**Background**

Small tissue-culture, mycology and electronics labs need a desktop vertical laminar flow bench: a table-top cabinet that bathes open dishes in clean air falling from above. It protects the work, not the user, and handles nothing hazardous. We are a lab-equipment firm with sheet-metal, machining, welding, powder-coating and assembly departments. Regular suppliers cover castings, mouldings, extrusions, rubber, glass, plastics, electronics, fans and filters.

**Goals**

- Clear working space at least 700 mm wide, 400 mm deep and 400 mm high.
- Air of H14 quality falling at 0.25 to 0.45 m/s at the filter face, and still 0.30 m/s when the filter's resistance has doubled.
- Both forearms work inside while the rest of the front stays shut. Racks 600 mm wide and 180 mm tall pass when it is opened, with one hand and at most 10 N.
- At least 300 lx on the work.
- A timed 30-minute UV-C treatment of the empty chamber, which stops if the front is opened.
- Tubes and leads up to 15 mm thick can enter the chamber.
- Routine cleaning of the air intake leaves the fine filter's seal undisturbed.

**Constraints**

- 1,000 a year; factory cost at most 900 dollars.
- Stands in a bench bay 900 mm wide and 650 mm deep, cord apart, under a shelf at 760 mm. It may be drawn forward for service.
- At most 50 kg, for two people to lift.
- The work surface carries 200 N of ware gathered at its middle without yielding.
- 110 V, at most 150 W, from a detachable cord with an IEC C13 connector.
- Room at 10 to 40 °C. Everything round the work is wiped with 70% ethanol.

# The design

**What the brief fixes**

1. **Air sets the machine.** A filter with 750 x 410 mm of media has 0.3075 m² of face. At 0.44 m/s it passes 0.44 x 0.3075 x 3600 = 487 m³/h. The doubled-resistance case matters more for the fan than the clean one.

2. **The bay sets the stack.** The shelf is at 760 mm and the work needs 400 mm, so feet, worktop and everything above the ceiling share 360 mm. I use 40 mm below the work surface and a 172 mm hood. With 469 mm of chamber between them the body is 810 x 580 x 681 mm, which leaves 79 mm under the shelf for air to reach an intake on top.

**Getting air down through the filter**

3. **Fan above the filter.** A fan lying beside it would need 700 mm of working width plus a 220 mm wheel, 920 mm in a 900 mm bay; stood upright, the wheel alone is taller than the 172 mm hood. Above the filter, the wheel costs only height.

4. **A cap on the filter, not a pressurised hood.** If the whole hood were the pressure box, each seam, lead and panel cut-out would have to be airtight, and a leak in the hood's floor would blow unfiltered air on the work. Instead a 750 x 410 x 83 mm steel plenum sits on the filter. A leak from it enters the hood, outside the chamber, and can return to the intake.

5. **The fan.** A bought backward-curved EC fan gives 200 Pa at 600 m³/h and 300 Pa at 400. I take 147 Pa for the clean filter at 0.45 m/s, so at 400 m³/h (0.36 m/s) a doubled filter takes 2 x 147 x 0.36/0.45 = 235 Pa. I estimate 40 Pa for the rest of the path; 275 Pa is under the fan's 300. The fan hangs on four rubber mounts.

6. **Gasket squeeze by hard stop.** Six 55 mm pillars stand round a 48 mm filter, which leaves (55 - 48)/2 = 3.5 mm for each 5 mm gasket: 30% squeeze however hard the screws are turned.

7. **Intake separate from seal.** Four top screws free only the roof. A washable foam lies under it on a guard with 8 mm slots. The wheel starts 36 mm below the guard's top, and the foam can be changed with the filter still clamped.

**A front that opens under a shelf**

8. **Two leaves, not one.** A single 458 mm leaf hinged at 509 mm would reach 967 mm when raised, through the shelf. A sliding sash needs guides and a counterweight, which the cost aim doesn't favour. I hang an upper leaf from the fascia and a lower leaf from the upper. The lower folds through 180° and stays below the hood. It opens about 214 mm of height and 744 mm of width.

9. **Lean instead of latches.** The front slopes 8.5°. Closed leaves fall against the posts, and the folded leaf lies past vertical. Two ring magnets in cups add an estimated 7 N. The cups meet at the 14 mm between the leaves' faces, and the 13 mm knob fits in that gap.

10. **Polycarbonate leaves, 5 mm.** Two arm openings in toughened glass would have to be cut and ground before toughening. Acrylic could be laser-cut with clear edges, but it takes mild detergent only, and the front is wiped with ethanol. Both leaves are therefore polycarbonate, hard-coated on both faces, at under half the weight of glass. It is milled because a laser scorches it, costs more and has to be tested under the UV lamp and, at its bare edges and screw holes, in ethanol. The side panes, which have no holes, are 5 mm toughened glass.

11. **Where the air leaves.** Two arm openings of about 24,800 mm² and a 14 mm slot under the leaf give 0.060 m², so 487 m³/h leaves at about 2.3 m/s. The front needs no gasket.

**A cabinet within the cost**

12. **Stainless where ware stands.** The worktop and its ribs are 304. Hood, roof, rear wall and posts are powder-coated DC01. An all-stainless cabinet would add material cost without helping the work.

13. **The worktop's load.** With 200 N at the middle, the centre rib passes it to the worktop's front and rear edges, 558 mm apart, and sees 200 x 558/4 = 27,900 N·mm. Its section modulus is about 450 mm³, so the stress is 62 MPa. 304 yields above 200 MPa. The rib stops 20 mm short of the front edge, so the bare deck between them needs a load test.

**Lamps and mains**

14. The UV tube and LED batten lie high on the rear wall. A reed switch on the left post senses the lower leaf's magnet and opens when the leaf moves, so that the boards can cut the UV. Fan 85 W, UV 14 W and LED 9 W make 108 W, which leaves 22 W of the 130 W rating for ballast and supplies. The hood's floor separates the boards from the chamber. Lifting the roof to wash the foam would bare the power board and the inlet's tabs, though, so a folded cover of 1 mm polycarbonate, 796 mm long, is screwed down over the bay behind the plenum. At its ends a finger would have to reach 35 mm along the plenum and 51 mm on round its corner to touch a tab: 86 mm, where the standard test finger has 80. That holds while the cover keeps its shape: its ends run 133 mm past the outer screws, one of them over the inlet, and 1 mm sheet bends easily, so the finger must also be tried pressing on them.

**Making 1,000 a year**

- Hood, roof, rear wall, posts, worktop, ribs, plenum, intake tray and brackets: laser and press brake. No forming dies to pay for; the bends ask for one inside radius per gauge, corner reliefs, and holes clear of bends. Threads in thin sheet are pressed nuts.
- Diffuser and fan guard: turret punch, since they are mostly repeated holes.
- Inlet ring: spun, with a 10 mm bell radius.
- Knob and catch cups: turned in one set-up.
- Leaves and mains cover: milled from polycarbonate sheet; the cover's one bend is made hot.
- Bezel and feet: moulded, with draft.
- Gaskets, foam and screen window: die-cut, plain outlines.
- Bought: fan, H14 filter, lamps, hinges, glass, cable ports, display, mains inlet, magnets, mounts and pillars.

**Assembly**

1. Weld the ribs under the worktop; fit the feet.
2. Fit ports and lamps to the rear wall; screw it to the worktop.
3. Put up the posts, with the reed switch on the left one.
4. Weld rail and shelf into the hood and coat it. Fit diffuser, pillars, boards, inlet and panel.
5. Set the hood on posts and wall; connect lamps and switch while it is open.
6. Set the panes on their blocks and seal them; lay the rear cove.
7. Lower in the filter, then the blower built on the bench. Drive six screws; screw down the mains cover; add foam and roof.
8. Fit the UV tube and hang the leaves.
9. Test earth, insulation, leaks, air speed and timer.

**Check against the brief**

| Target | Verdict |
|---|---|
| Working space 700 x 400 x 400 | Met: 792 wide between the pane beads; 455 deep at 400 high, in front of the LED batten |
| H14, 0.25 to 0.45 m/s | To be tested; fan speed is adjustable |
| 0.30 m/s at doubled resistance | To be tested; about 0.36 expected |
| Forearms in, front shut | Met: two openings 146 high, 160 to 200 wide |
| Rack 600 x 180 | Met: 744 x 214, past the reed switch |
| Opening at most 10 N | To be tested; about 4 N to lift, 7 N to part the magnets |
| 300 lx | To be tested; a third of 900 lm on 0.44 m² gives 680 lx |
| UV, timed and interlocked | Missed: UV-C escapes by the arm openings and the leaves' gaps; timer and reed switch to be tested |
| Tubes to 15 mm | Met: the ports' rubber stars are slit to 20 mm |
| Cleaning without breaking the seal | Met: the roof's four screws come out, the filter's six stay in |
| Bay 900 x 650 x 760 | Met: about 817 x 587 x 684 over screw heads, knob and inlet |
| 50 kg | Met: 42 kg |
| 200 N on the worktop | To be tested: 62 MPa in the rib and about 91 MPa in the front edge, but the deck between them is the weak spot |
| 150 W, 110 V, C13 cord | Met: 130 W, C14 inlet |
| 10 to 40 °C | Met for the leaves' expansion: 638 mm between the outer screws x 0.000065 x 30 K = 1.2 mm, and 6.5 mm holes round M5 screws leave 1.5 mm; electronics to be tested |
| Ethanol wiping | To be tested at the polycarbonate leaves, after time under the UV lamp: coated faces, bare edges and screw holes; likewise at the LED lamp's polycarbonate and the ABS of the ports and the reed switch |
| 900 dollars | Not costed: parts, labour and bought units have to be priced before release; painted steel and stock hinges serve it, while polycarbonate leaves, the two covers and the stay add to it |

Weak spots: the arm openings stay open during UV, so the user must step away. Anyone who doesn't can burn eyes and skin, so a UV-tight cover must close both openings and the gaps below, between and above the leaves, with a second reed switch that keeps the lamp off until the cover is on and, since it shuts the air in, the fan off until it is removed. How it fastens over the hinges and the knob, where its switch and lead go and where it is kept during work have to be worked out. The model below still lacks this cover and the stay, and can't be released until both are in. All filter service is from above, so a 42 kg bench has to be drawn out from under the shelf. The upper leaf has no stay and can drop on hands, so a self-locking one must hold it up from the fascia, sized for both leaves, and stop it short of the shelf, since at its hinges' own stop it reaches about 766 mm; its swing past the hinges, the panel and the folded leaf has to be worked out. Brushing the sheet edges is hand work.

design.py (build123d, millimetres) builds the pieces and their assembly, and ends with product, the parts list, where each made piece names the folder of its shop programs. Its other words: bodies: what moves as one, the first standing still; joins: how the copies of a body hold; joints: a tree, each at 0 in the pose drawn; holds_by: the pair that keeps a setting, or hand, or load; flexible: thin and springy; stops: copies that meet at the end of a range; cables: drawn only; order: each copy with the way it comes from, and how far; show: about six seconds of the product at work; in_place: wound, tied or threaded where it sits; carries: the load of its use; yearly: how many are made in a year; spec: the ratings, loads, sizes and flows of such a product; turn: leaves its place by turning. Part 1 of 2:

FILE: design.py
"""Benchtop vertical laminar flow bench, 810 mm wide, 110 V."""
from math import cos, radians, sin, tan

from build123d import *

WIDTH, DEPTH, HEIGHT = 810, 580, 681
SHEET, THIN, HEAVY = 1.2, 1, 2  # gauges; every inside bend radius is one thickness
SEAM = 0.2  # at box corners
EDGE = 0.2  # cut edges that a hand meets are broken with a brush before bending
EDGE_RUN, BARE_RUN = 15, 5  # on the panels and on the bare worktop; shorter edges are brushed too, but drawn square
CLEAR = {2.2: 2.6, 3: 3.4, 4: 4.5, 5: 5.5}
LOCK = 0.5  # toothed washers, which lock the screws and bite through the paint to earth each panel
CLINCH = {3: (4.2, 6.3, 1.5), 4: (5.4, 7.9, 2), 5: (6.4, 8.7, 2)}  # shank, body, height

# Cabinet
BODY_W = WIDTH - 2 * THIN
BACK = DEPTH / 2
FOOT_H, FOOT_D, FOOT_SOLE, FOOT_X, FOOT_Y = 24, 34, 27, 375, (-255, 245)
FOOT_WEB = 6
TOP_H = 16
TOP_LIP = 9  # under the front edge
TOP_Z = FOOT_H + TOP_H
TOP_SCREW_Z = FOOT_H + 7.5
RIB_W, RIB_BRIM, RIB_L = 28, 12, 530
WALL_D, WALL_LIP = 22, 12
WALL_Y = BACK - WALL_D
WALL_SCREW_X = (-352, 0, 352)
HOOD_H, HOOD_D = 172, 505
LID_H, LID_ROOM = 12, 0.5  # the roof lifts out; its seam lies in the hood's top edge
RAIL_L, RAIL, SHELF = 560, (12, 17), (17, 64)  # ledge and drop of the two angles that it stands on
HOOD_Z, HOOD_Y, FASCIA = HEIGHT - HOOD_H, BACK - HOOD_D / 2, BACK - HOOD_D
ROOF, CEILING, RAIL_Z = HEIGHT - SHEET, HOOD_Z + SHEET, HEIGHT - LID_H
VENT, VENT_PITCH, VENT_COUNT = (20, 27), (26, 34), (10, 8)
TOP_SCREW_PITCH = (330, 270)
PORT_X, PORT_Z, PORT_D, PORT_RIM = 325, 100, 60, 68
PORT_GRIP = 1.5  # takes the wall with its paint
STAR_D, STAR_OFF = 27, 15

# Front: measured from the top hinges' axis, y inward and z up the slope
LEAN = 8.5
AXIS, LEAF_T = 7, 5
LEAF_W, LEAF_GAP, LEAF_R, FOLD, LEAF_END = 772, 2, 6, 252, 458
ARM_X, ARM_S, ARM_H, ARM_TOP, ARM_BOTTOM, ARM_R = 197, 360, 146, 160, 200, 40
HINGE_X, HINGE, HINGE_T, HINGE_PITCH, KNUCKLE_D, PIN_D = 304, 50, 6, 30, 11, 5
BACKING_W, BACKING_T = 18, 5
KNOB_X, KNOB_S = 367, 190
KNOB_D, KNOB_H, KNOB_BASE, KNOB_NECK, KNOB_CROWN, KNOB_EDGE = 18, 13, 13, 8, 3.5, 1
KNOB_COVE = (KNOB_BASE - KNOB_NECK) / 2
KNOB_DRILL, KNOB_TAP = 10, 8
CUP_D, CUP_EDGE, MAGNET_D = 20, 0.5, 12
CUP_BORE, CUP_FLOOR, MAGNET_H = MAGNET_D + 0.2, 3, 3
REED, REED_X, REED_OFF = (14, 6, 23), -376, 18  # its flange sticks on the post, its capsule stands clear of the steel and above the magnet
POST_L, POST_SIDE, POST_FACE, POST_LIP, POST_TAB = 471, 27, 17, 13, 33
POST_PROUD = 2  # its face stands this much before the leaves, so that the rebate clears the die
POST_SCREW_Y, POST_SCREW_Z = 20.5, HOOD_Z + 18
POST_SLOT = 2  # the post's top is set against the closed leaf
GLASS, GLASS_ROOM, BEAD_W, BEAD_T, COVE = 5, 2, 7, 8, 4
BLOCK_L, BLOCK_Y = 30, (-140, 130)  # setting blocks under the panes

# Air path
FILTER, FILTER_RIM, FILTER_Y = (780, 440, 48), 15, 35
MEDIA = [size - 2 * FILTER_RIM for size in FILTER[:2]]
PERF_D, PERF_PITCH, PERF_TILE, PERF_TILES = 5, (10, 8.6), (5, 4), (15, 12)
PILLAR_H, PILLAR_TAP, PILLAR_X, PILLAR_PITCH = 55, 12, (-270, 0, 270), 450  # they locate the filter and set its gaskets' squeeze
END_STUD_X, EAR_W = 393, 24
DIFFUSER, DIFFUSER_NOTCH = (FILTER[0], PILLAR_PITCH + 12), (32, 13)
GASKET, GASKET_W = 5, 10  # squeezed to 3.5
SEAT_Z = CEILING + THIN
FILTER_Z, FLANGE_Z = SEAT_Z + (PILLAR_H - FILTER[2]) / 2, SEAT_Z + PILLAR_H
PLENUM_H, PLENUM_T, PLENUM_MOUTH, CAULK_T, CAULK_W = 83, 1.5, 250, 2, 8
TRAY, TRAY_LIPS = 300, (-12, -26, -12, -26)
TRAY_Z = FLANGE_Z + PLENUM_H
GRID, GRID_H, GRID_SLOT, GRID_PITCH, GRID_COUNT = 294, 23, (30, 8), (33, 10), (8, 27)
PREFILTER = 5
RING_THROAT, RING_CUT, RING_BELL, RING_D, RING_H, RING_T = 144, 143, 10, 196, 14, 0.8
FAN_D, FAN_H, FAN_EYE, FAN_LAP, MOTOR_D, MOTOR_PCD = 220, 63, 152, 2, 72, 58
FAN_Z = TRAY_Z - RING_H + FAN_LAP - FAN_H
MOUNT_D, MOUNT_H, MOUNT_PLATE = 10, 15, 1.5  # the fan swings on them at 10 to 20 Hz and runs at 30 to 43
BRACKET_SPAN, BRACKET_W, BRACKET_FOOT, BRACKET_PITCH = 250, 80, 21, (274, 56)
BRACKET_Z = TRAY_Z - PLENUM_T - MOUNT_H

# Lamps and electrics
UV_Z, UV_BOX, UV_OUT = 460, (606, 22, 45), 38
TUBE_L, TUBE_D, TUBE_CAP, G5_PITCH, G5_PIN = 549, 16, 10, 4.75, 2.4  # T5 tube, G5 bases
LED_Z, LED_L, LED_W, LED_OUT, LAMP_SCREW_X = 413, 574, 22, 33, 170
CLIP_T, CLIP_W, CLIP_H = 0.5, 14, 12
PANEL_X, PANEL_Z, BEZEL = 171, 596, (170, 76, 3)
OVERLAY, OVERLAY_R, FILM = (165, 71), 1.5, 0.3
PANEL_CUT, BEZEL_SCREW_PITCH = (147, 68), (157, 50)
SCREEN_X, SCREEN, SCREEN_FRAME, SCREEN_R = -36, (62, 47), (74, 59), 3
PAD_D, PAD_H, KEY_X, KEY_PITCH = (20, 18, 18, 18, 18), 0.4, 44, (38, 36)
KEYS = [(KEY_X + i * KEY_PITCH[0] / 2, j * KEY_PITCH[1] / 2) for i, j in ((0, 0), (-1, 1), (1, 1), (-1, -1), (1, -1))]
KEY_TRAVEL, SWITCH_H = 0.3, 10
PCB, BOSS_H, BOSS_D, DISPLAY_T = 1.6, 7, 5, 4
CONTROL, CONTROL_HOLES = (144, 64), [(x, y) for x in (5, KEY_X) for y in (-26, 26)]
CONTROL_PADS = {"link": (-30, 20), "door": (-12, 20)}
POWER, POWER_X, POWER_Z, SPACER_H = (185, 42), 140, 636, 8
POWER_HOLES = [(x, y) for x in (-39, 86) for y in (-15, 12)]
POWER_PADS = {"fan": (-14, 13.5), "uv": (19, 13.5), "light": (52, 13.5), "mains": (68.5, 13.5),
              "link": (60.5, -14), "speed": (-61.5, -13)}
TERMINAL_PITCH = 7.5
COVER, COVER_Y, COVER_SCREW_X = (796, 81, 26), 205, (-265, 0, 265)  # length, depth and drop of the angle that keeps fingers off the mains
INLET_X, INLET_Z, INLET_CUT, INLET_PITCH, INLET_FLANGE = 321, 612, (27, 31), 36, 3
EARTH_X, EARTH_Y, LUG_T = (245, 30), 279.5, 0.8  # for the inlet, for the fan
GROMMET_D, LEAD_D = 10, 6  # the hole passes the reed switch's plug
THIN_GROMMET_D, THIN_LEAD_D = 7, 3
LAMP_HOLES, REED_HOLE = [(x, 261) for x in (367, 381)], (-389, FASCIA + 11)
FAN_LEADS, FAN_LEAD_Z = [(110, LEAD_D), (75, LEAD_D), (40, THIN_LEAD_D)], 590  # x and diameter of supply, speed and earth
FAN_TIE, TIE_RISE, TIE_PLACES = (100, 30), 6, (4.5, -1.5, -6)  # holds the fan's three leads on its bracket, at the wheel's rim
RUN_Z, RUN_OFF = 640, 6  # signal leads along the hood's walls

UP, DOWN, LEFT, RIGHT, FORE, AFT = (0, 0, 1), (0, 0, -1), (-1, 0, 0), (1, 0, 0), (0, -1, 0), (0, 1, 0)
OUTWARD, INWARD = [(0, s * cos(radians(LEAN)), -s * sin(radians(LEAN))) for s in (-1, 1)]
BASE = (Align.CENTER, Align.CENTER, Align.MIN)
HANG = (Align.CENTER, Align.CENTER, Align.MAX)
FLIP, UPRIGHT = Rot(180, 0, 0), Rot(90, 0, 0)


def facing(way, x, y, z):
    return Plane((x, y, z), x_dir=AFT if way[0] else RIGHT, z_dir=way).location


def grid(pitch_x, pitch_y):
    return [(i * pitch_x / 2, j * pitch_y / 2) for i in (-1, 1) for j in (-1, 1)]


def slope_y(inward, z):
    """y of the plane that lies so far behind the hinge axes, at the height z."""
    return FASCIA - AXIS + inward / cos(radians(LEAN)) + (z - HOOD_Z) * tan(radians(LEAN))


def sunk(places, depth):
    return [place * Pos(0, 0, -depth) for place in places]


def locked(places):
    return sunk(places, -LOCK)


def behind(places, grip):
    return [place * FLIP for place in sunk(places, grip)]


# Where the pieces stand
AT_TOP = Pos(0, (WALL_Y - BACK) / 2, TOP_Z) * FLIP
AT_RIBS = [Pos(x, sum(FOOT_Y) / 2, FOOT_H) * Rot(0, 0, 90) for x in (-FOOT_X, FOOT_X, 0)]
AT_WALL = Plane((0, WALL_Y, (FOOT_H + HOOD_Z) / 2), x_dir=UP, z_dir=AFT).location
AT_HOOD, AT_LID = Pos(0, HOOD_Y, HOOD_Z), Pos(0, HOOD_Y, HEIGHT) * FLIP
AT_RAIL, AT_SHELF = Pos(0, FASCIA + SHEET, RAIL_Z) * Rot(0, 180, 0), Pos(0, BACK - SHEET, RAIL_Z) * FLIP
AT_DIFFUSER, AT_FILTER, AT_PLENUM = Pos(0, FILTER_Y, CEILING), Pos(0, FILTER_Y, FILTER_Z), Pos(0, FILTER_Y, TRAY_Z) * FLIP
AT_TRAY, AT_FAN = Pos(0, HOOD_Y, TRAY_Z), Pos(0, HOOD_Y, FAN_Z)
PILLARS = [(x, s * PILLAR_PITCH / 2) for s in (-1, 1) for x in PILLAR_X]
AT_STUDS = [Pos(x, FILTER_Y + y, HOOD_Z) for x, y in [*PILLARS, (-END_STUD_X, 0), (END_STUD_X, 0)]]
AT_CORNERS = [Pos(x, FILTER_Y + y, FLANGE_Z + PLENUM_T) * Rot(0, 0, turn) for (x, y), turn in zip(grid(*MEDIA), (180, 90, -90, 0))]
AT_MOUNTS = [Pos(x, HOOD_Y + y, BRACKET_Z) for x, y in grid(*BRACKET_PITCH)]
AT_FRONT = Pos(0, FASCIA - AXIS, HOOD_Z) * Rot(-LEAN, 0, 0)
AT_FOLD = AT_FRONT * Pos(0, 0, -FOLD)
AT_LEAVES = AT_FRONT * Pos(0, AXIS, 0) * UPRIGHT
AT_PANES = [Pos(s * (BODY_W - BEAD_T) / 2, 0, 0) * Plane.YZ.location for s in (-1, 1)]
AT_PANEL = facing(FORE, PANEL_X, FASCIA, PANEL_Z)
AT_CONTROL = AT_PANEL * Pos(0, 0, -BOSS_H) * FLIP
AT_SWITCHES = [AT_PANEL * Pos(x, y, -BOSS_H) for x, y in KEYS]
AT_POWER = facing(FORE, POWER_X, BACK - SHEET - SPACER_H, POWER_Z)
AT_EARTHS = [Pos(x, EARTH_Y, RAIL_Z) * Rot(0, 0, 90) for x in EARTH_X]
AT_COVER = Pos(0, COVER_Y, RAIL_Z - SHEET + SPACER_H + THIN) * Rot(0, 180, 0)
AT_TIE = facing((0.6, 0, 0.8), 357, 260, 467)
AT_FAN_TIE = AT_FAN * Pos(*FAN_TIE)
AT_INLET = facing(AFT, INLET_X, BACK, INLET_Z)
AT_UV, AT_LED = facing(FORE, 0, WALL_Y, UV_Z), facing(FORE, 0, WALL_Y, LED_Z)
AT_TUBE = AT_UV * Pos(0, 0, UV_OUT)
AT_PORTS = [facing(FORE, s * PORT_X, WALL_Y, PORT_Z) * Rot(0, 0, turn) for s, turn in ((-1, 180), (1, 0))]
AT_GROMMETS = [facing(AFT, x, FILTER_Y + (MEDIA[1] - PLENUM_T) / 2, FAN_LEAD_Z) for x, _ in FAN_LEADS]
AT_REED_HOLE, *AT_LAMP_HOLES = [Pos(x, y, HOOD_Z + SHEET / 2) for x, y in [REED_HOLE, *LAMP_HOLES]]
AT_REED = AT_FOLD * Pos(REED_X, AXIS + LEAF_T + THIN, REED_OFF - KNOB_S)
AT_CLIPS = [*[facing(LEFT, BODY_W / 2 - SHEET, y, RUN_Z) for y in (190, -150)], *[facing(AFT, x, FASCIA + SHEET, RUN_Z) for x in (-320, 40)]]
AT_HINGES = [at * Pos(x, 0, 0) for at in (Pos(0, FASCIA - AXIS, HOOD_Z), AT_FOLD) for x in (-HINGE_X, HINGE_X)]
AT_FLAPS = [at * Pos(x, 0, 0) for at in (AT_FRONT, AT_FOLD) for x in (-HINGE_X, HINGE_X)]
AT_MAGNETS = [AT_LEAVES * Pos(-KNOB_X, -FOLD + s * KNOB_S, 0) for s in (1, -1)]
AT_KNOB = AT_LEAVES * Pos(KNOB_X, -FOLD - KNOB_S, 0)

# Screws: the face under the head, z out of the head
HINGE_ROWS = [at * Pos(0, AXIS - HINGE_T, s * HINGE_PITCH / 2) * UPRIGHT for ats, s in ((AT_HINGES, 1), (AT_FLAPS, -1)) for at in ats]
FASCIA_SCREWS, LEAF_SCREWS = [[row * Pos(s * HINGE_PITCH / 2, 0, 0) for row in rows for s in (-1, 1)] for rows in (HINGE_ROWS[:2], HINGE_ROWS[2:])]
POST_SCREWS = [facing((s, 0, 0), s * WIDTH / 2, slope_y(POST_SCREW_Y, z), z) for z in (TOP_SCREW_Z, POST_SCREW_Z) for s in (-1, 1)]
FOOT_SCREWS = [facing(DOWN, x, y, FOOT_H - FOOT_WEB - 1) for x in (-FOOT_X, FOOT_X) for y in FOOT_Y]
WALL_SCREWS = [facing(AFT, x, WALL_Y + SHEET, TOP_SCREW_Z) for x in WALL_SCREW_X]
HOOD_SCREWS = [facing(DOWN, x, BACK - WALL_D / 2, HOOD_Z - SHEET) for x in WALL_SCREW_X]
LAMP_SCREWS = [facing(AFT, x, WALL_Y + SHEET, z) for z in (UV_Z, LED_Z) for x in (-LAMP_SCREW_X, LAMP_SCREW_X)]
TOP_SCREWS = [Pos(x, HOOD_Y + y, HEIGHT) for x, y in grid(*TOP_SCREW_PITCH)]
MOTOR_SCREWS = [AT_FAN * Rot(0, 0, 45 + 90 * i) * Pos(MOTOR_PCD / 2, 0, -HEAVY) * FLIP for i in range(4)]
CLAMP_SCREWS = [Pos(x, FILTER_Y + y, FLANGE_Z + PLENUM_T) for x, y in PILLARS]
BEZEL_SCREWS = [AT_PANEL * Pos(x, y, BEZEL[2] - FILM) for x, y in grid(*BEZEL_SCREW_PITCH)]
CONTROL_SCREWS = [AT_CONTROL * Pos(x, -y, PCB) for x, y in CONTROL_HOLES]
POWER_SCREWS = [AT_POWER * Pos(x, -y, PCB) for x, y in POWER_HOLES]
COVER_SCREWS = [Pos(x, EARTH_Y, AT_COVER.position.Z) for x in COVER_SCREW_X]
MAGNET_SCREWS = [at * Pos(0, 0, CUP_FLOOR + MAGNET_H) for at in AT_MAGNETS]
INLET_SCREWS = [AT_INLET * Pos(s * INLET_PITCH / 2, 0, INLET_FLANGE) for s in (-1, 1)]


def pierce(home, places, d):
    """Holes at places of the product, in the piece that stands at home."""
    with Locations(*[home.inverse() * place for place in places]):
        Cylinder(d / 2, 24, mode=Mode.SUBTRACT)


def break_edges(piece, t, edge, shortest=EDGE_RUN, but=()):
    """Chamfers the outline and cut-outs of a sheet piece on both sides. Edge 0 leaves it as cut."""
    if edge:
        cut = piece.faces().filter_by(lambda face: 2 * face.area < t * sum(side.length for side in face.edges()))
        runs = (set(cut.edges()) & set((piece.faces() - cut).edges())) - set(but)
        chamfer([run for run in piece.edges() if run in runs and run.length > shortest and not run.is_closed], edge)


def folded(points, t, start, end):
    """Sheet bent at right angles: its middle line in y and z, from start to end along x."""
    line = [Vector(point) for point in points]
    legs = [(b - a).normalized() * t / 2 for a, b in zip(line, line[1:])]
    sides = [way.cross(Vector(UP)) for way in (legs[0], *[a + b for a, b in zip(legs, legs[1:])], legs[-1])]
    with BuildPart(mode=Mode.PRIVATE) as strip:
        with BuildSketch(Plane.YZ.offset(start)) as section:
            Polygon(*[p + side for p, side in zip(line, sides)], *[p - side for p, side in zip(line, sides)][::-1], align=None)
            for corner, before, after in zip(line[1:], legs, legs[1:]):
                fillet(section.vertices().sort_by_distance(corner + after - before)[0], t)
                fillet(section.vertices().sort_by_distance(corner + before - after)[0], 2 * t)
        extrude(amount=end - start, dir=RIGHT)
    return strip.part


def hat(width, height, brim, length, t):
    y, top = (width - t) / 2, height - t / 2
    half = [(y, t / 2), (y, top), (width / 2 + brim, top)]
    return folded([(-y, z) for y, z in half[::-1]] + half, t, -length / 2, length / 2)


def pan(length, width, height, lips, t=SHEET):
    """Folded tray. Lips of the walls at -y, +x, +y, -x: inward, negative outward, 0 plain, None no wall."""
    knee = 2 * t
    with BuildPart(mode=Mode.PRIVATE) as tray:
        front, right, back, left = [0 if lip is None else knee for lip in lips]
        with Locations(((left - right) / 2, (front - back) / 2)):
            Box(length - left - right, width - front - back, t, align=BASE)
        for side, lip in enumerate(lips):
            if lip is None:
                continue
            between = side % 2  # these walls are bent first, and their lips leave the punch room for the others
            half, reach = (width / 2, length / 2) if between else (length / 2, width / 2)
            ends = [(-1, lips[side - 1]), (1, lips[(side + 1) % 4])]
            bend = [s * (half - (other is not None) * knee) for s, other in ends]
            wall = [s * (half - (other is not None) * between * (t + SEAM)) for s, other in ends]
            rim = [s * (half - height - 10) for s, _ in ends] if between and lip > 0 else bend
            y, top = t / 2 - reach, height - t / 2
            parts = [folded([(y + 2 * knee, t / 2), (y, t / 2), (y, 2 * knee)], t, *bend)]
            if lip:
                parts.append(folded([(y, top - 2 * knee), (y, top), (lip - reach, top)], t, *rim))
            with Locations(Rot(0, 0, 90 * side)):
                add(parts)
                with Locations((sum(wall) / 2, y, knee)):
                    Box(wall[1] - wall[0], t, height - knee * (2 if lip else 1), align=BASE)
    return tray.part


def turned(*profile):
    with BuildPart(mode=Mode.PRIVATE) as part:
        with BuildSketch(Plane.XZ):
            Polygon(*profile, align=None)
        revolve(axis=Axis.Z)
    return part.part


# Cabinet
def make_worktop(edge=EDGE):
    with BuildPart() as top:
        add(pan(BODY_W, BACK + WALL_Y, TOP_H, (0, 0, TOP_LIP, 0)))
        pierce(AT_TOP, POST_SCREWS[:2], CLINCH[5][0])
        pierce(AT_TOP, WALL_SCREWS, CLINCH[4][0])
        break_edges(top, SHEET, edge, BARE_RUN)
    return top.part


def make_stiffener(edge=EDGE):
    with BuildPart() as rib:
        add(hat(RIB_W, TOP_H - SHEET, RIB_BRIM, RIB_L, SHEET))
        pierce(AT_RIBS[0], FOOT_SCREWS[:2], CLINCH[5][0])
        break_edges(rib, SHEET, edge)
    return rib.part


def make_foot():
    with BuildPart() as foot:
        Cone(FOOT_SOLE / 2, FOOT_D / 2, FOOT_H, align=BASE)
        fillet(foot.edges().sort_by(Axis.Z)[0], 2)
        Cone(9, 8, FOOT_H - FOOT_WEB, align=BASE, mode=Mode.SUBTRACT)
        Hole(CLEAR[5] / 2)
    return foot.part


def make_rear_wall(edge=EDGE):
    with BuildPart() as wall:
        add(pan(HOOD_Z - FOOT_H, WIDTH, WALL_D, (WALL_LIP, WALL_LIP, WALL_LIP, None)))
        pierce(AT_WALL, WALL_SCREWS + HOOD_SCREWS + LAMP_SCREWS, CLEAR[4])
        pierce(AT_WALL, AT_PORTS, PORT_D)
        break_edges(wall, SHEET, edge)
    return wall.part


def make_post(side, edge=EDGE):
    """Side 1 is the right post. The leaves lie in its rebate; the side flange runs on as two tabs."""
    outer, step = (WIDTH - THIN) / 2, WIDTH / 2 - POST_FACE + THIN / 2
    face, lip = AXIS - POST_PROUD + THIN / 2, AXIS + LEAF_T + THIN / 2
    section = [(outer, AXIS + POST_SIDE), (outer, face), (step, face), (step, lip), (WIDTH / 2 - POST_FACE - POST_LIP, lip)]
    fore, aft, low, high = AXIS - POST_PROUD + 2 * THIN, AXIS + POST_SIDE, FOOT_H, HOOD_Z + POST_TAB
    with BuildPart() as post:
        with Locations(Plane((0, 0, 0), x_dir=UP, z_dir=AFT).location):
            add(folded([(side * x, y) for x, y in section], THIN, -POST_L, 0))
        with BuildSketch((AT_FRONT.inverse() * Plane.YZ.offset(side * outer).location)):
            Polygon(*[(slope_y(y, z), z) for y, z in ((fore, low), (aft, low), (aft, high), (fore, high))], align=None)
        extrude(amount=THIN / 2, both=True)
        lower, upper = POST_SCREWS[side > 0::2]
        pierce(AT_FRONT, [lower], CLEAR[5])
        with BuildSketch(AT_FRONT.inverse() * upper):
            SlotCenterToCenter(POST_SLOT, CLEAR[5])
        extrude(amount=2 * THIN, both=True, mode=Mode.SUBTRACT)
        break_edges(post, THIN, edge)
    return post.part


def window(inset):
    """The side opening's corners in y and z."""
    low, high, fore = TOP_Z + inset, HOOD_Z - inset, AXIS + 2 * THIN + inset
    return [(slope_y(fore, low), low), (WALL_Y - inset, low), (WALL_Y - inset, high), (slope_y(fore, high), high)]


def make_side_pane():
    with BuildPart() as pane:
        with BuildSketch():
            Polygon(*window(GLASS_ROOM), align=None)
        extrude(amount=GLASS / 2, both=True)
    return pane.part


def make_setting_block():
    with BuildPart(mode=Mode.PRIVATE) as block:
        with Locations((0, TOP_Z + GLASS_ROOM / 2)):
            Box(BLOCK_L, GLASS_ROOM, GLASS)
    return block.part


def make_pane_bead():
    with BuildPart() as bead:
        with BuildSketch():
            Polygon(*window(0), align=None)
            Polygon(*window(BEAD_W), align=None, mode=Mode.SUBTRACT)
        extrude(amount=BEAD_T / 2, both=True)
        add([make_side_pane(), *[Pos(y, 0) * make_setting_block() for y in BLOCK_Y]], mode=Mode.SUBTRACT)
    return bead.part


def make_wall_bead():
    """A cove of sealant that fills the groove between worktop and rear wall."""
    knee = 2 * SHEET
    with BuildPart() as bead:
        with BuildSketch(Plane.YZ):
            Polygon((0, -SHEET), (0, COVE), (-COVE, 0), (-knee, 0), (-knee, -SHEET), align=None)
            with Locations((-knee, -knee)):
                Circle(knee, mode=Mode.SUBTRACT)
        extrude(amount=BODY_W / 2 - BEAD_T, both=True)
    return bead.part


def make_hood(edge=EDGE):
    """A box with welded corners, open at the top. Its floor frames the ceiling, carries the filter and shuts the electrics off from the chamber."""
    with BuildPart() as hood:
        add(pan(BODY_W, HOOD_D, HOOD_H, (0, 0, 0, 0)))
        for at, size in ((AT_DIFFUSER, MEDIA), (AT_PANEL, PANEL_CUT), (AT_INLET, INLET_CUT)):
            with Locations(AT_HOOD.inverse() * at):
                Box(*size, 4 * SHEET, mode=Mode.SUBTRACT)
        pierce(AT_HOOD, POST_SCREWS[2:] + FASCIA_SCREWS, CLINCH[5][0])
        pierce(AT_HOOD, HOOD_SCREWS, CLINCH[4][0])
        pierce(AT_HOOD, BEZEL_SCREWS + INLET_SCREWS, CLINCH[3][0])
        pierce(AT_HOOD, AT_STUDS, 4)
        pierce(AT_HOOD, [AT_REED_HOLE, *AT_LAMP_HOLES], GROMMET_D)
        inside_seams = hood.edges().filter_by(Axis.Z).group_by(lambda run: round(abs(run.center().X), 1))[-2]
        break_edges(hood, SHEET, edge, but=inside_seams)
    return hood.part


def make_roof(edge=EDGE):
    """Held by the four top screws alone; under it the prefilter lies open."""
    with BuildPart() as roof:
        add(pan(*[size - 2 * (SHEET + LID_ROOM) for size in (BODY_W, HOOD_D)], LID_H, (0, 0, 0, 0)))
        with GridLocations(*VENT_PITCH, *VENT_COUNT):
            Box(*VENT, 4 * SHEET, mode=Mode.SUBTRACT)
        pierce(AT_LID, TOP_SCREWS, CLEAR[5])
        break_edges(roof, SHEET, edge)
    return roof.part


def make_hood_rail(ledge=RAIL[0], drop=RAIL[1]):
    return folded([(SHEET / 2, drop), (SHEET / 2, SHEET / 2), (ledge, SHEET / 2)], SHEET, -RAIL_L / 2, RAIL_L / 2)


def make_board_shelf():
    with BuildPart() as shelf:
        add(make_hood_rail(*SHELF))
        pierce(AT_SHELF, POWER_SCREWS + COVER_SCREWS, CLINCH[3][0])
        pierce(AT_SHELF, AT_EARTHS, 4)
    return shelf.part


def make_mains_cover():
    """An insulating angle over the bay behind the plenum; the earth studs' ends pass through it."""
    length, depth, drop = COVER
    with BuildPart() as cover:
        add(folded([(THIN / 2, drop), (THIN / 2, THIN / 2), (depth, THIN / 2)], THIN, -length / 2, length / 2))
        pierce(AT_COVER, COVER_SCREWS, CLEAR[3])
        pierce(AT_COVER, AT_EARTHS, CLEAR[5])
    return cover.part


# Air path
def make_plenum():
    """A cap on the filter."""
    rim = FILTER_RIM - PLENUM_T
    with BuildPart() as plenum:
        add(pan(*MEDIA, PLENUM_H, [-FILTER_RIM] * 4, PLENUM_T))
        with BuildSketch(Plane.XY.offset(PLENUM_H)):  # the flanges meet at the corners, and have an ear at each pillar
            with GridLocations(0, FILTER[1] - rim, 1, 2):
                Rectangle(FILTER[0], rim)
            with GridLocations(FILTER[0] - rim, 0, 2, 1):
                Rectangle(rim, FILTER[1] - 2 * (rim + SEAM))
            with Locations(*[(x, s * (DIFFUSER[1] - EAR_W) / 2) for x in PILLAR_X for s in (-1, 1)]):
                RectangleRounded(EAR_W, EAR_W, 3)
        extrude(amount=-PLENUM_T)
        pierce(AT_PLENUM, [AT_TRAY], PLENUM_MOUTH)
        pierce(AT_PLENUM, CLAMP_SCREWS + sunk(AT_MOUNTS, -MOUNT_H), CLEAR[4])
        pierce(AT_PLENUM, AT_GROMMETS[:2], GROMMET_D)
        pierce(AT_PLENUM, AT_GROMMETS[2:], THIN_GROMMET_D)
    return plenum.part


def make_plenum_seal():
    """A bead of sealant over one of the plenum's corner seams and its two reliefs."""
    height, corner = PLENUM_H - PLENUM_T, (Align.MAX, Align.MAX, Align.MIN)
    with BuildPart() as box:
        Box(2 * CAULK_W, 2 * CAULK_W, height, align=corner)
        fillet(box.edges().group_by(Axis.Z)[-1], 2 * PLENUM_T)
        Box(6 * CAULK_W, 6 * CAULK_W, PLENUM_T, align=HANG)
        fillet(box.faces().filter_by(Plane.XY).sort_by(Axis.Z)[1].inner_wires()[0].edges(), PLENUM_T)
    with BuildPart() as bead:
        with Locations((CAULK_T, CAULK_T)):
            Box(CAULK_W, CAULK_W, height + CAULK_T, align=corner)
        add(box.part, mode=Mode.SUBTRACT)
    return bead.part


def make_intake_tray():
    with BuildPart() as tray:
        add(pan(TRAY, TRAY, ROOF - TRAY_Z, TRAY_LIPS))
        Hole(RING_THROAT / 2 + RING_BELL)
        pierce(AT_TRAY, TOP_SCREWS, CLINCH[5][0])
        pierce(AT_TRAY, sunk(AT_MOUNTS, -MOUNT_H), CLINCH[4][0])
    return tray.part


def ring_profile():
    """The inlet ring's air side, from the axis to the flange's rim, before its bottom is cut out."""
    r = RING_THROAT / 2
    with BuildLine(mode=Mode.PRIVATE) as line:
        FilletPolyline((0, RING_T), (r, RING_T), (r, RING_H), (RING_D / 2, RING_H), radius=(2 * RING_T, RING_BELL))
    return line.wire()


def make_inlet_ring():
    with BuildPart() as ring:
        with BuildSketch(Plane.XZ):
            with BuildLine():
                add(ring_profile())
                offset(amount=RING_T, side=Side.RIGHT)
            make_face()
        revolve(axis=Axis.Z)
        Hole(RING_CUT / 2)
    return ring.part


def make_fan_guard():
    with BuildPart() as guard:
        add(pan(GRID, GRID, GRID_H, (0, None, 0, None), THIN))
        with GridLocations(*GRID_PITCH, *GRID_COUNT):
            Box(*GRID_SLOT, 4 * THIN, mode=Mode.SUBTRACT)
    return guard.part


def make_prefilter():
    with BuildPart() as pad:
        with BuildSketch():
            RectangleRounded(TRAY - 2 * SHEET, TRAY - 2 * SHEET, 3)
        extrude(amount=PREFILTER)
    return pad.part


def make_fan_bracket():
    with BuildPart() as bracket:
        with Locations(Pos(0, 0, -HEAVY) * Rot(0, 0, 90)):
            add(hat(BRACKET_SPAN, BRACKET_Z - FAN_Z + HEAVY, BRACKET_FOOT, BRACKET_W, HEAVY))
        pierce(AT_FAN, [*AT_MOUNTS, *MOTOR_SCREWS, AT_FAN_TIE], CLEAR[4])
    return bracket.part


def make_fan_mount():
    return turned((0, MOUNT_PLATE), (MOUNT_D / 2, MOUNT_PLATE), (MOUNT_D / 2, MOUNT_H - MOUNT_PLATE), (0, MOUNT_H - MOUNT_PLATE))


def make_mount_stud():
    return turned((0, -10), (2, -10), (2, 0), (MOUNT_D / 2, 0), (MOUNT_D / 2, MOUNT_PLATE), (0, MOUNT_PLATE))


def make_fan_motor():
    with BuildPart() as motor:
        Cylinder(MOTOR_D / 2, 12, align=BASE)
        Cylinder(10, 40, align=BASE)
        with PolarLocations(MOTOR_PCD / 2, 4, 45):
            Cylinder(2, 9, align=BASE, mode=Mode.SUBTRACT)
    return motor.part


def make_fan_wheel():
    rim, eye, can = FAN_D / 2, FAN_EYE / 2, MOTOR_D / 2
    with BuildPart() as wheel:
        with BuildSketch(Plane.XY.offset(18)):
            with PolarLocations(0, 7):
                SlotArc(RadiusArc((eye + 3, 0), (0.8 * rim, 0.55 * rim), -90, mode=Mode.PRIVATE), 2)
        extrude(amount=38)
        add(turned((10.05, 13), (can, 13), (can, 17), (rim, 17), (rim, 19), (can, 19), (can, 48), (0, 48), (0, 40), (10.05, 40)))
        add(turned((eye, 55), (rim, 55), (rim, 57), (eye + 2, 57), (eye + 2, FAN_H), (eye, FAN_H)))
    return wheel.part


def make_frame(width, height):
    """The HEPA filter's frame, and the gasket on its middle line."""
    with BuildPart() as frame:
        with BuildSketch():
            RectangleRounded(*[size - FILTER_RIM + width for size in FILTER[:2]], 1)
            RectangleRounded(*[size - FILTER_RIM - width for size in FILTER[:2]], 1, mode=Mode.SUBTRACT)
        extrude(amount=height)
    return frame.part


def make_filter_gasket():
    return make_frame(GASKET_W, GASKET)


def make_filter_media():
    with BuildPart() as media:
        with BuildSketch(Plane.XY.offset(3)):
            RectangleRounded(*MEDIA, 1)
        extrude(amount=FILTER[2] - 6)
    return media.part


def make_pillar():
    with BuildPart() as pillar:
        with BuildSketch():
            RegularPolygon(3.5, 6, major_radius=False)
        extrude(amount=PILLAR_H)
        with Locations((0, 0, 0), (0, 0, PILLAR_H)):
            Cylinder(2, 2 * PILLAR_TAP, mode=Mode.SUBTRACT)
    return pillar.part


def perforation_tiles():
    """Middles of the diffuser's blocks of holes."""
    steps = [pitch * count for pitch, count in zip(PERF_PITCH, PERF_TILE)]
    (nx, ny), stagger = PERF_TILES, PERF_PITCH[0] / 2
    return [((i - (nx - 1) / 2) * steps[0] - stagger / 2, (j - (ny - 1) / 2) * steps[1]) for j in range(ny) for i in range(nx)]


def make_diffuser():
    """It lies on the hood's floor, under the pillars and the filter's gasket; the notch clears the lamp leads."""
    (px, py), (nx, ny) = PERF_PITCH, PERF_TILE
    with BuildSketch() as blank:
        Rectangle(*DIFFUSER)
        with Locations((DIFFUSER[0] / 2, DIFFUSER[1] / 2)):
            Rectangle(2 * DIFFUSER_NOTCH[0], 2 * DIFFUSER_NOTCH[1], mode=Mode.SUBTRACT)
        with Locations(*PILLARS):
            Circle(CLEAR[4] / 2, mode=Mode.SUBTRACT)
    holes = [Wire.make_circle(PERF_D / 2, Plane((x + (i - (nx - 1) / 2 + j % 2 / 2) * px, y + (j - (ny - 1) / 2) * py, 0)))
             for x, y in perforation_tiles() for i in range(nx) for j in range(ny)]
    return Solid.extrude(Face(blank.face().outer_wire(), [*blank.face().inner_wires(), *holes]), (0, 0, THIN))


# Front
def make_leaf(top, bottom, screws, studs, ports=()):
    with BuildPart() as leaf:
        with BuildSketch():
            with Locations((0, -(top + bottom) / 2)):
                RectangleRounded(LEAF_W, bottom - top, LEAF_R)
            for x in ports:
                with BuildSketch(mode=Mode.PRIVATE) as port:
                    Polygon((-ARM_BOTTOM / 2, -ARM_H / 2), (ARM_BOTTOM / 2, -ARM_H / 2), (ARM_TOP / 2, ARM_H / 2), (-ARM_TOP / 2, ARM_H / 2), align=None)
                    fillet(port.vertices(), ARM_R)
                with Locations((x, -ARM_S)):
                    add(port.sketch, mode=Mode.SUBTRACT)
        extrude(amount=-LEAF_T)
        pierce(AT_LEAVES, screws, 6.5)  # oversize, so that the polycarbonate can move
        pierce(AT_LEAVES, studs, CLEAR[4])
    return leaf.part


def make_upper_leaf():
    return make_leaf(LEAF_GAP / 2, FOLD - LEAF_GAP / 2, LEAF_SCREWS[:8], AT_MAGNETS[:1])


def make_lower_leaf():
    return make_leaf(FOLD + LEAF_GAP / 2, LEAF_END, LEAF_SCREWS[8:], [AT_MAGNETS[1], AT_KNOB], (-ARM_X, ARM_X))


def make_hinge(side):
    """Half of a 50 x 50 stock hinge: 1 is the upper half with the pin, -1 the lower."""
    pitch, root = HINGE / 5, KNUCKLE_D / 2 + 0.5
    knuckles = [(i * pitch, 0, 0) for i in ((-2, 0, 2) if side > 0 else (-1, 1))]
    with BuildPart() as half:
        with BuildSketch(Plane.XZ.offset(-AXIS)):
            with Locations((0, side * (HINGE / 2 + root) / 2)):
                RectangleRounded(HINGE, HINGE / 2 - root, 1.5)
            with Locations(*[(x, side * root) for x, _, _ in knuckles]):
                Rectangle(pitch - 0.2, 2 * root - 2)
        extrude(amount=HINGE_T)
        with Locations(*knuckles):
            Cylinder(KNUCKLE_D / 2, pitch - 0.2, rotation=(0, 90, 0))
        if side > 0:
            Cylinder(PIN_D / 2, HINGE + 1, rotation=(0, 90, 0))
        else:
            Cylinder(PIN_D / 2 + 0.05, HINGE, rotation=(0, 90, 0), mode=Mode.SUBTRACT)
        with Locations(*[Pos(s * HINGE_PITCH / 2, AXIS - HINGE_T, side * HINGE_PITCH / 2) * UPRIGHT for s in (-1, 1)]):
            CounterSinkHole(CLEAR[5] / 2, 5.6, HINGE_T, 90)
    return half.part


def make_backing_plate():
    with BuildPart() as plate:
        with BuildSketch():
            RectangleRounded(HINGE, BACKING_W, 2)
            with GridLocations(HINGE_PITCH, 0, 2, 1):
                Circle(2.5, mode=Mode.SUBTRACT)
        extrude(amount=BACKING_T)
    return plate.part


def make_knob():
    base, head, cove = KNOB_BASE / 2, KNOB_D / 2, KNOB_COVE
    with BuildPart() as knob:
        with BuildSketch(Plane.XZ):
            with BuildLine():
                Polyline((0, KNOB_H), (0, 0), (base, 0), (base, cove))
                ThreePointArc((base, cove), (KNOB_NECK / 2, 2 * cove), (base, 3 * cove))
                FilletPolyline((base, 3 * cove), (head, 3 * cove), (head, KNOB_H), (0, KNOB_H), radius=(KNOB_EDGE, KNOB_CROWN))
            make_face()
        revolve(axis=Axis.Z)
        add(turned((0, 0), (2, 0), (2, KNOB_TAP), (1.65, KNOB_TAP), (1.65, KNOB_DRILL), (0, KNOB_DRILL + 0.6)), mode=Mode.SUBTRACT)
    return knob.part


def make_catch_cup():
    """The two cups' rims meet when the leaf is folded, and leave a gap between the magnets."""
    with BuildPart() as cup:
        Cylinder(CUP_D / 2, AXIS, align=BASE)
        chamfer(cup.edges().filter_by(GeomType.CIRCLE).sort_by(Axis.Z)[-1], CUP_EDGE)
        with Locations((0, 0, AXIS)):
            CounterBoreHole(CLEAR[4] / 2, CUP_BORE / 2, AXIS - CUP_FLOOR)
    return cup.part


def make_magnet():
    with BuildPart() as magnet:
        Cylinder(MAGNET_D / 2, MAGNET_H, align=HANG)
        CounterSinkHole(CLEAR[4] / 2, 4.48, MAGNET_H, 90)
    return magnet.part


# Control panel
def make_bezel():
    length, width, t = BEZEL
    with BuildPart() as bezel:
        with BuildSketch():
            RectangleRounded(length, width, 3)
        extrude(amount=t, taper=2)
        with BuildSketch(Plane.XY.offset(t - FILM)):
            RectangleRounded(*[size + 0.4 for size in OVERLAY], OVERLAY_R)
        extrude(amount=FILM, mode=Mode.SUBTRACT)
        with BuildSketch():
            with Locations((SCREEN_X, 0)):
                Rectangle(*SCREEN)
            for at, d in zip(KEYS, PAD_D):
                with Locations(at):
                    Circle(d / 2)
        extrude(amount=t, mode=Mode.SUBTRACT)
        with BuildSketch():  # ribs that centre it in the fascia, and bosses for the board
            with GridLocations(0, PANEL_CUT[1] - 2, 1, 2):
                Rectangle(PANEL_CUT[0] - 0.5, 1.5)
        extrude(amount=-3, taper=1)
        with Locations(*CONTROL_HOLES):
            Cone(BOSS_D / 2 - 0.1, BOSS_D / 2, BOSS_H, align=HANG)
        fillet(bezel.edges(Select.LAST).filter_by(GeomType.CIRCLE).group_by(Axis.Z)[-1], 0.5)
        with Locations(*[(x, y, -BOSS_H) for x, y in CONTROL_HOLES]):
            Cone(0.9, 0.84, BOSS_H + 0.5, align=BASE, mode=Mode.SUBTRACT)
        with Locations(*[(x, y, t - FILM) for x, y in grid(*BEZEL_SCREW_PITCH)]):
            CounterSinkHole(CLEAR[3] / 2, 3.36, t, 90)
    return bezel.part


def make_film():
    """One sealed overlay, with a pad embossed over each switch."""
    with BuildPart() as film:
        with BuildSketch():
            RectangleRounded(*OVERLAY, OVERLAY_R)
            with Locations((SCREEN_X, 0)):
                RectangleRounded(*SCREEN_FRAME, SCREEN_R, mode=Mode.SUBTRACT)
        extrude(amount=FILM)
        for (x, y), d in zip(KEYS, PAD_D):
            for z, mode in ((FILM, Mode.ADD), (0, Mode.SUBTRACT)):
                with Locations((x, y, z)):
                    Cone(d / 2, d / 2 - PAD_H, PAD_H, align=BASE, mode=mode)
    return film.part


def make_screen_window():
    """Clear film, stuck on the bezel all round the screen."""
    with BuildPart() as pane:
        with BuildSketch():
            RectangleRounded(*[size - 0.2 for size in SCREEN_FRAME], SCREEN_R)
        extrude(amount=FILM)
    return pane.part


def make_key_switch():
    with BuildPart() as switch:
        Box(12, 12, 3.5, align=BASE)
        with Locations((0, 0, 2 - KEY_TRAVEL)):
            Cylinder(3.55, 2, align=BASE, mode=Mode.SUBTRACT)
    return switch.part


def make_key_stem():
    with BuildPart() as stem:
        with Locations((0, 0, 2)):
            Cylinder(3.5, SWITCH_H - 2, align=BASE)
    return stem.part


def make_display():
    with BuildPart() as display:
        Box(SCREEN[0] + 6, SCREEN[1] + 6, DISPLAY_T, align=HANG)
        with GridLocations(0, SCREEN[1] + 4, 1, 2):  # it stands on two rails, 3 above the board and clear of the plugs' pins
            Box(SCREEN[0], 2, BOSS_H, align=HANG)
    return display.part


def make_board(size, holes, d):
    with BuildPart() as board:
        with BuildSketch():
            Rectangle(*size)
            with Locations(*[(x, -y) for x, y in holes]):
                Circle(d / 2, mode=Mode.SUBTRACT)
        extrude(amount=PCB)
    return board.part


def make_control_board():
    return make_board(CONTROL, CONTROL_HOLES, 2.7)


def make_power_board():
    return make_board(POWER, POWER_HOLES, 3.2)


# Bought units
def make_uv_batten():
    length, depth, height = UV_BOX
    with BuildPart() as batten:
        Box(length, height, depth, align=BASE)
        fillet(batten.edges().filter_by(Axis.X), 1.5)
        with Locations((length / 2, 0, depth / 2)):
            Cylinder(8, 6, rotation=(0, 90, 0), mode=Mode.SUBTRACT)
        with GridLocations(2 * LAMP_SCREW_X, 0, 2, 1):
            Cylinder(2, 10, align=BASE, mode=Mode.SUBTRACT)
        for s in (-1, 1):  # G5 holders: the pins slide in at the slot and lock with a quarter turn
            face = Plane.YZ.offset(s * (TUBE_L + 1) / 2)
            with BuildSketch(face):
                Polygon((-13, depth), (13, depth), (10, UV_OUT), (-10, UV_OUT), align=None)
                with Locations((0, UV_OUT)):
                    Circle(10)
            extrude(amount=s * 20)
            with BuildSketch(face):
                with Locations((0, UV_OUT)):
                    Circle((G5_PITCH + G5_PIN) / 2)
                    Rectangle(G5_PIN + 0.4, 12, align=(Align.CENTER, Align.MIN))
            extrude(amount=s * 8, mode=Mode.SUBTRACT)
    return batten.part


def make_uv_tube():
    with BuildPart() as tube:
        Cylinder(TUBE_D / 2 - 0.2, TUBE_L - 2 * TUBE_CAP, rotation=(0, 90, 0))
    return tube.part


def make_tube_cap():
    with BuildPart() as cap:
        Cylinder(TUBE_D / 2, TUBE_CAP, align=HANG)
        with GridLocations(0, G5_PITCH, 1, 2):
            Cylinder(G5_PIN / 2, 7, align=BASE)
    return cap.part


def make_led_batten():
    r = LED_W / 2
    with BuildPart() as batten:
        with BuildSketch(Plane.YZ):
            with Locations((0, CLIP_T)):
                Rectangle(LED_W, LED_OUT - r - CLIP_T, align=(Align.CENTER, Align.MIN))
            with Locations((0, LED_OUT - r)):
                Circle(r)
            with Locations((-r, CLIP_H - 1.5), (r, CLIP_H - 1.5)):
                Rectangle(2, 3, mode=Mode.SUBTRACT)
            Rectangle(9, 12, mode=Mode.SUBTRACT)
        extrude(amount=LED_L / 2, both=True)
        with Locations((LED_L / 2 + 8, 0, CLIP_H)):
            Cylinder(5.5, 16, rotation=(0, 90, 0))
    return batten.part


def make_lamp_clip():
    y = LED_W / 2
    half = [(y + CLIP_T, 0), (y + CLIP_T, CLIP_H - 0.5), (y, CLIP_H - 0.5), (y - 0.7, CLIP_H - 2.4), (y, CLIP_H - 3), (y, CLIP_T)]
    with BuildPart() as clip:
        with BuildSketch(Plane.YZ):
            Polygon(*half, *[(-y, z) for y, z in half[::-1]], align=None)
        extrude(amount=CLIP_W / 2, both=True)
        Cylinder(3, 3.5, align=BASE)
        Hole(2)
    return clip.part


def make_cable_port():
    r = PORT_D / 2
    with BuildPart() as port:
        add(turned((0, 2), (r - 1.5, 2), (r - 1.5, 1.2), (r - 1, 1.2), (r - 1, 2), (PORT_RIM / 2 - 1.5, 2), (PORT_RIM / 2, 0.6), (PORT_RIM / 2, 0), (r - 0.1, 0),
                   (r - 0.1, -PORT_GRIP), (r + 0.4, -PORT_GRIP), (r - 0.5, -6), (r - 0.5, -19), (r - 2, -19), (r - 2, 0), (0, 0)))
        with Locations((STAR_OFF, 0, 0)):
            Hole(STAR_D / 2 - 0.5)
    return port.part


def make_port_star():
    with BuildPart() as star:
        with BuildSketch(Plane.XY.offset(0.2)):
            with Locations((STAR_OFF, 0)):
                Circle(STAR_D / 2 - 0.5)
                Circle(2, mode=Mode.SUBTRACT)
                with PolarLocations(5.5, 16):
                    Rectangle(9, 0.4, mode=Mode.SUBTRACT)
        extrude(amount=1.5)
    return star.part

def make_mains_inlet():
    """IEC 60320 C14 with a drawer for a 5 x 20 fuse."""
    w, h = INLET_CUT
    with BuildPart() as inlet:
        with BuildSketch():
            Polygon((-15, -17), (15, -17), (23, -3), (23, 3), (15, 17), (-15, 17), (-23, 3), (-23, -3), align=None)
        extrude(amount=INLET_FLANGE)
        Box(w - 0.4, h - 0.4, 20, align=HANG)
        with BuildSketch(Plane.XY.offset(INLET_FLANGE)):
            Polygon((-12.2, 2), (-12.2, -9), (-7, -14), (7, -14), (12.2, -9), (12.2, 2), align=None)
            with Locations((0, 9.5)):
                Rectangle(23, 9)
                Rectangle(22, 8, mode=Mode.SUBTRACT)
        extrude(amount=-17, mode=Mode.SUBTRACT)
        for x, y, pin in ((-7, -4, 12), (7, -4, 12), (0, -8, 15)):
            with Locations((x, y, -27)):
                Box(2, 4, 13 + pin, align=BASE)
        with Locations(*[(s * INLET_PITCH / 2, 0, INLET_FLANGE) for s in (-1, 1)]):
            CounterSinkHole(CLEAR[3] / 2, 3.36, INLET_FLANGE, 90)
    return inlet.part


def make_grommet(bore, sheet, hole=GROMMET_D):
    r, groove, z = bore / 2, hole / 2, sheet / 2
    return turned((r, -z - 1.5), (groove + 1.5, -z - 1.5), (groove + 1.5, -z), (groove, -z), (groove, z), (groove + 1.5, z), (groove + 1.5, z + 1.5), (r, z + 1.5))


def make_reed_switch():
    with BuildPart() as reed:
        Box(*REED, align=(Align.CENTER, Align.MIN, Align.CENTER))
    return reed.part


def make_cable_clip():
    with BuildPart() as clip:
        Box(16, 16, 1.5, align=BASE)
        Box(6, 7, RUN_OFF + 3.5, align=BASE)
        with Locations((0, 0, RUN_OFF)):
            Cylinder(2.2, 6, rotation=(0, 90, 0), mode=Mode.SUBTRACT)
    return clip.part


def make_fan_tie():
    """A cable tie on a barbed foot, which stands the leads off the bracket's edge."""
    width, foot, barb = 2 * LEAD_D + THIN_LEAD_D, TIE_RISE - LEAD_D / 2, -HEAVY - 0.2
    with BuildPart() as tie:
        with BuildSketch(Plane.XZ):
            with Locations((0, TIE_RISE)):
                SlotOverall(width + 2, LEAD_D + 2)
                SlotOverall(width, LEAD_D, mode=Mode.SUBTRACT)
        extrude(amount=1.25, both=True)
        add(turned((0, -7), (0.7, -7), (2.55, barb), (2.1, barb), (1, -5), (1, -HEAVY), (1.9, 0), (5, 0), (4, foot), (0, foot)))
    return tie.part


def make_earth_lug():
    with BuildPart() as lug:
        Cylinder(4.5, LUG_T, align=BASE)
        with Locations((-10, 0, 0)):
            Box(14, 4, LUG_T, align=BASE)
        Hole(2.15)
    return lug.part


def make_ring(bore, d, h):
    return turned((bore / 2, 0), (d / 2, 0), (d / 2, h), (bore / 2, h))


def make_screw(d, length, head, height):
    with BuildPart() as screw:
        add(turned((0, -length), (d / 2, -length), (d / 2, 0), (head / 2, 0), (head / 2, 0.4 * height), (0.3 * head, height), (0, height)))
        with Locations(*[Pos(0, 0, height) * Rot(0, 0, turn) for turn in (0, 90)]):
            Box(head / 2, d / 5, height, mode=Mode.SUBTRACT)
    return screw.part


def make_sunk_screw(d, length):
    with BuildPart() as screw:
        add(turned((0, -length), (d / 2, -length), (d / 2, -0.62 * d), (1.12 * d, 0), (0, 0)))
        with BuildSketch():
            RegularPolygon(0.3 * d, 6, major_radius=False)
        extrude(amount=-0.4 * d, mode=Mode.SUBTRACT)
    return screw.part


def make_clinch_nut(d):
    shank, body, height = CLINCH[d]
    return turned((d / 2, -0.9), (shank / 2, -0.9), (shank / 2, 0), (body / 2, 0), (body / 2, height), (d / 2, height))


def make_stud(length):
    return turned((0, 0), (2, 0), (2, length), (0, length))


def make_nut(domed):
    with BuildPart() as nut:
        with BuildSketch():
            RegularPolygon(3.5, 6, major_radius=False)
        extrude(amount=3.2)
        if domed:
            with Locations((0, 0, 4.7)):
                Cylinder(3.3, 1.5, align=HANG)
                Sphere(3.3, arc_size1=0, align=BASE)
        Cylinder(2, 4.8, align=BASE, mode=Mode.SUBTRACT)
    return nut.part


if __name__ == "__main__":
    m3, m4, m5 = make_clinch_nut(3), make_clinch_nut(4), make_clinch_nut(5)
    pan_m4, short_m4, sunk_m3 = make_screw(4, 8, 8, 3.1), make_screw(4, 6, 8, 3.1), make_sunk_screw(3, 8)
    washer_m5, stiffener, foot, gasket = make_ring(5.3, 10, 1), make_stiffener(), make_foot(), make_filter_gasket()
    lock_m4 = make_ring(4.3, 8, LOCK)
    assembly = Compound(children=[
        AT_TOP * make_worktop(),  # Worktop-1
        *[at * stiffener for at in AT_RIBS],  # Stiffener
        *[Pos(x, y, 0) * foot for x in (-FOOT_X, FOOT_X) for y in FOOT_Y],  # Foot
        AT_WALL * make_rear_wall(),  # Rear wall-1
        AT_FRONT * make_post(-1),  # Left post-1
        AT_FRONT * make_post(1),  # Right post-1
        *[at * make_side_pane() for at in AT_PANES],  # Side pane
        *[at * Pos(y, 0) * make_setting_block() for at in AT_PANES for y in BLOCK_Y],  # Setting block
        *[at * make_pane_bead() for at in AT_PANES],  # Pane bead
        Pos(0, WALL_Y, TOP_Z) * make_wall_bead(),  # Wall bead-1
        AT_HOOD * make_hood(),  # Hood-1
        AT_LID * make_roof(),  # Roof-1
        AT_RAIL * make_hood_rail(),  # Hood rail-1
        AT_SHELF * make_board_shelf(),  # Board shelf-1
        AT_COVER * make_mains_cover(),  # Mains cover-1
        AT_PLENUM * make_plenum(),  # Plenum-1
        *[at * make_plenum_seal() for at in AT_CORNERS],  # Plenum sealant
        AT_TRAY * make_intake_tray(),  # Intake tray-1
        AT_TRAY * Pos(0, 0, -RING_H) * make_inlet_ring(),  # Inlet ring-1
        AT_TRAY * Pos(0, 0, SHEET + GRID_H) * FLIP * make_fan_guard(),  # Fan guard-1
        AT_TRAY * Pos(0, 0, SHEET + GRID_H) * make_prefilter(),  # Prefilter-1
        AT_FAN * make_fan_bracket(),  # Fan bracket-1
        *[at * make_fan_mount() for at in AT_MOUNTS],  # Fan mount
        *[at * make_mount_stud() for at in AT_MOUNTS + behind(AT_MOUNTS, -MOUNT_H)],  # Mount stud
        AT_FAN * make_fan_motor(),  # Fan motor-1
        AT_FAN * make_fan_wheel(),  # Fan wheel-1
        *[Pos(0, FILTER_Y, z) * gasket for z in (SEAT_Z, FLANGE_Z - GASKET)],  # Filter gasket
        AT_FILTER * make_frame(FILTER_RIM, FILTER[2]),  # HEPA frame-1
        AT_FILTER * make_filter_media(),  # HEPA filter-1
        *[Pos(x, FILTER_Y + y, SEAT_Z) * make_pillar() for x, y in PILLARS],  # Pillar
        AT_DIFFUSER * make_diffuser(),  # Diffuser-1
        AT_LEAVES * make_upper_leaf(),  # Upper leaf-1
        AT_LEAVES * make_lower_leaf(),  # Lower leaf-1
        *[at * make_hinge(1) for at in AT_HINGES],  # Hinge
        *[at * make_hinge(-1) for at in AT_FLAPS],  # Hinge flap
        *[at * make_backing_plate() for at in behind(HINGE_ROWS[2:], HINGE_T + LEAF_T)],  # Backing plate
        AT_KNOB * make_knob(),  # Knob-1
        *[at * make_catch_cup() for at in AT_MAGNETS],  # Catch cup
        *[at * make_magnet() for at in MAGNET_SCREWS],  # Magnet
        AT_PANEL * make_bezel(),  # Bezel-1
        AT_PANEL * Pos(0, 0, BEZEL[2] - FILM) * make_film(),  # Panel film-1
        AT_PANEL * Pos(SCREEN_X, 0, BEZEL[2] - FILM) * make_screen_window(),  # Screen window-1
        *[at * make_key_switch() for at in AT_SWITCHES],  # Key switch
        *[at * make_key_stem() for at in AT_SWITCHES],  # Key stem
        AT_PANEL * Pos(SCREEN_X, 0, 0) * make_display(),  # Display-1
        AT_CONTROL * make_control_board(),  # Control board-1
        AT_POWER * make_power_board(),  # Power board-1
        AT_INLET * make_mains_inlet(),  # Mains inlet-1
        AT_UV * make_uv_batten(),  # UV batten-1
        AT_TUBE * make_uv_tube(),  # UV lamp-1
        *[AT_TUBE * Rot(0, 90 * s, 0) * Pos(0, 0, TUBE_L / 2) * make_tube_cap() for s in (-1, 1)],  # UV lamp cap
        AT_LED * make_led_batten(),  # LED lamp-1
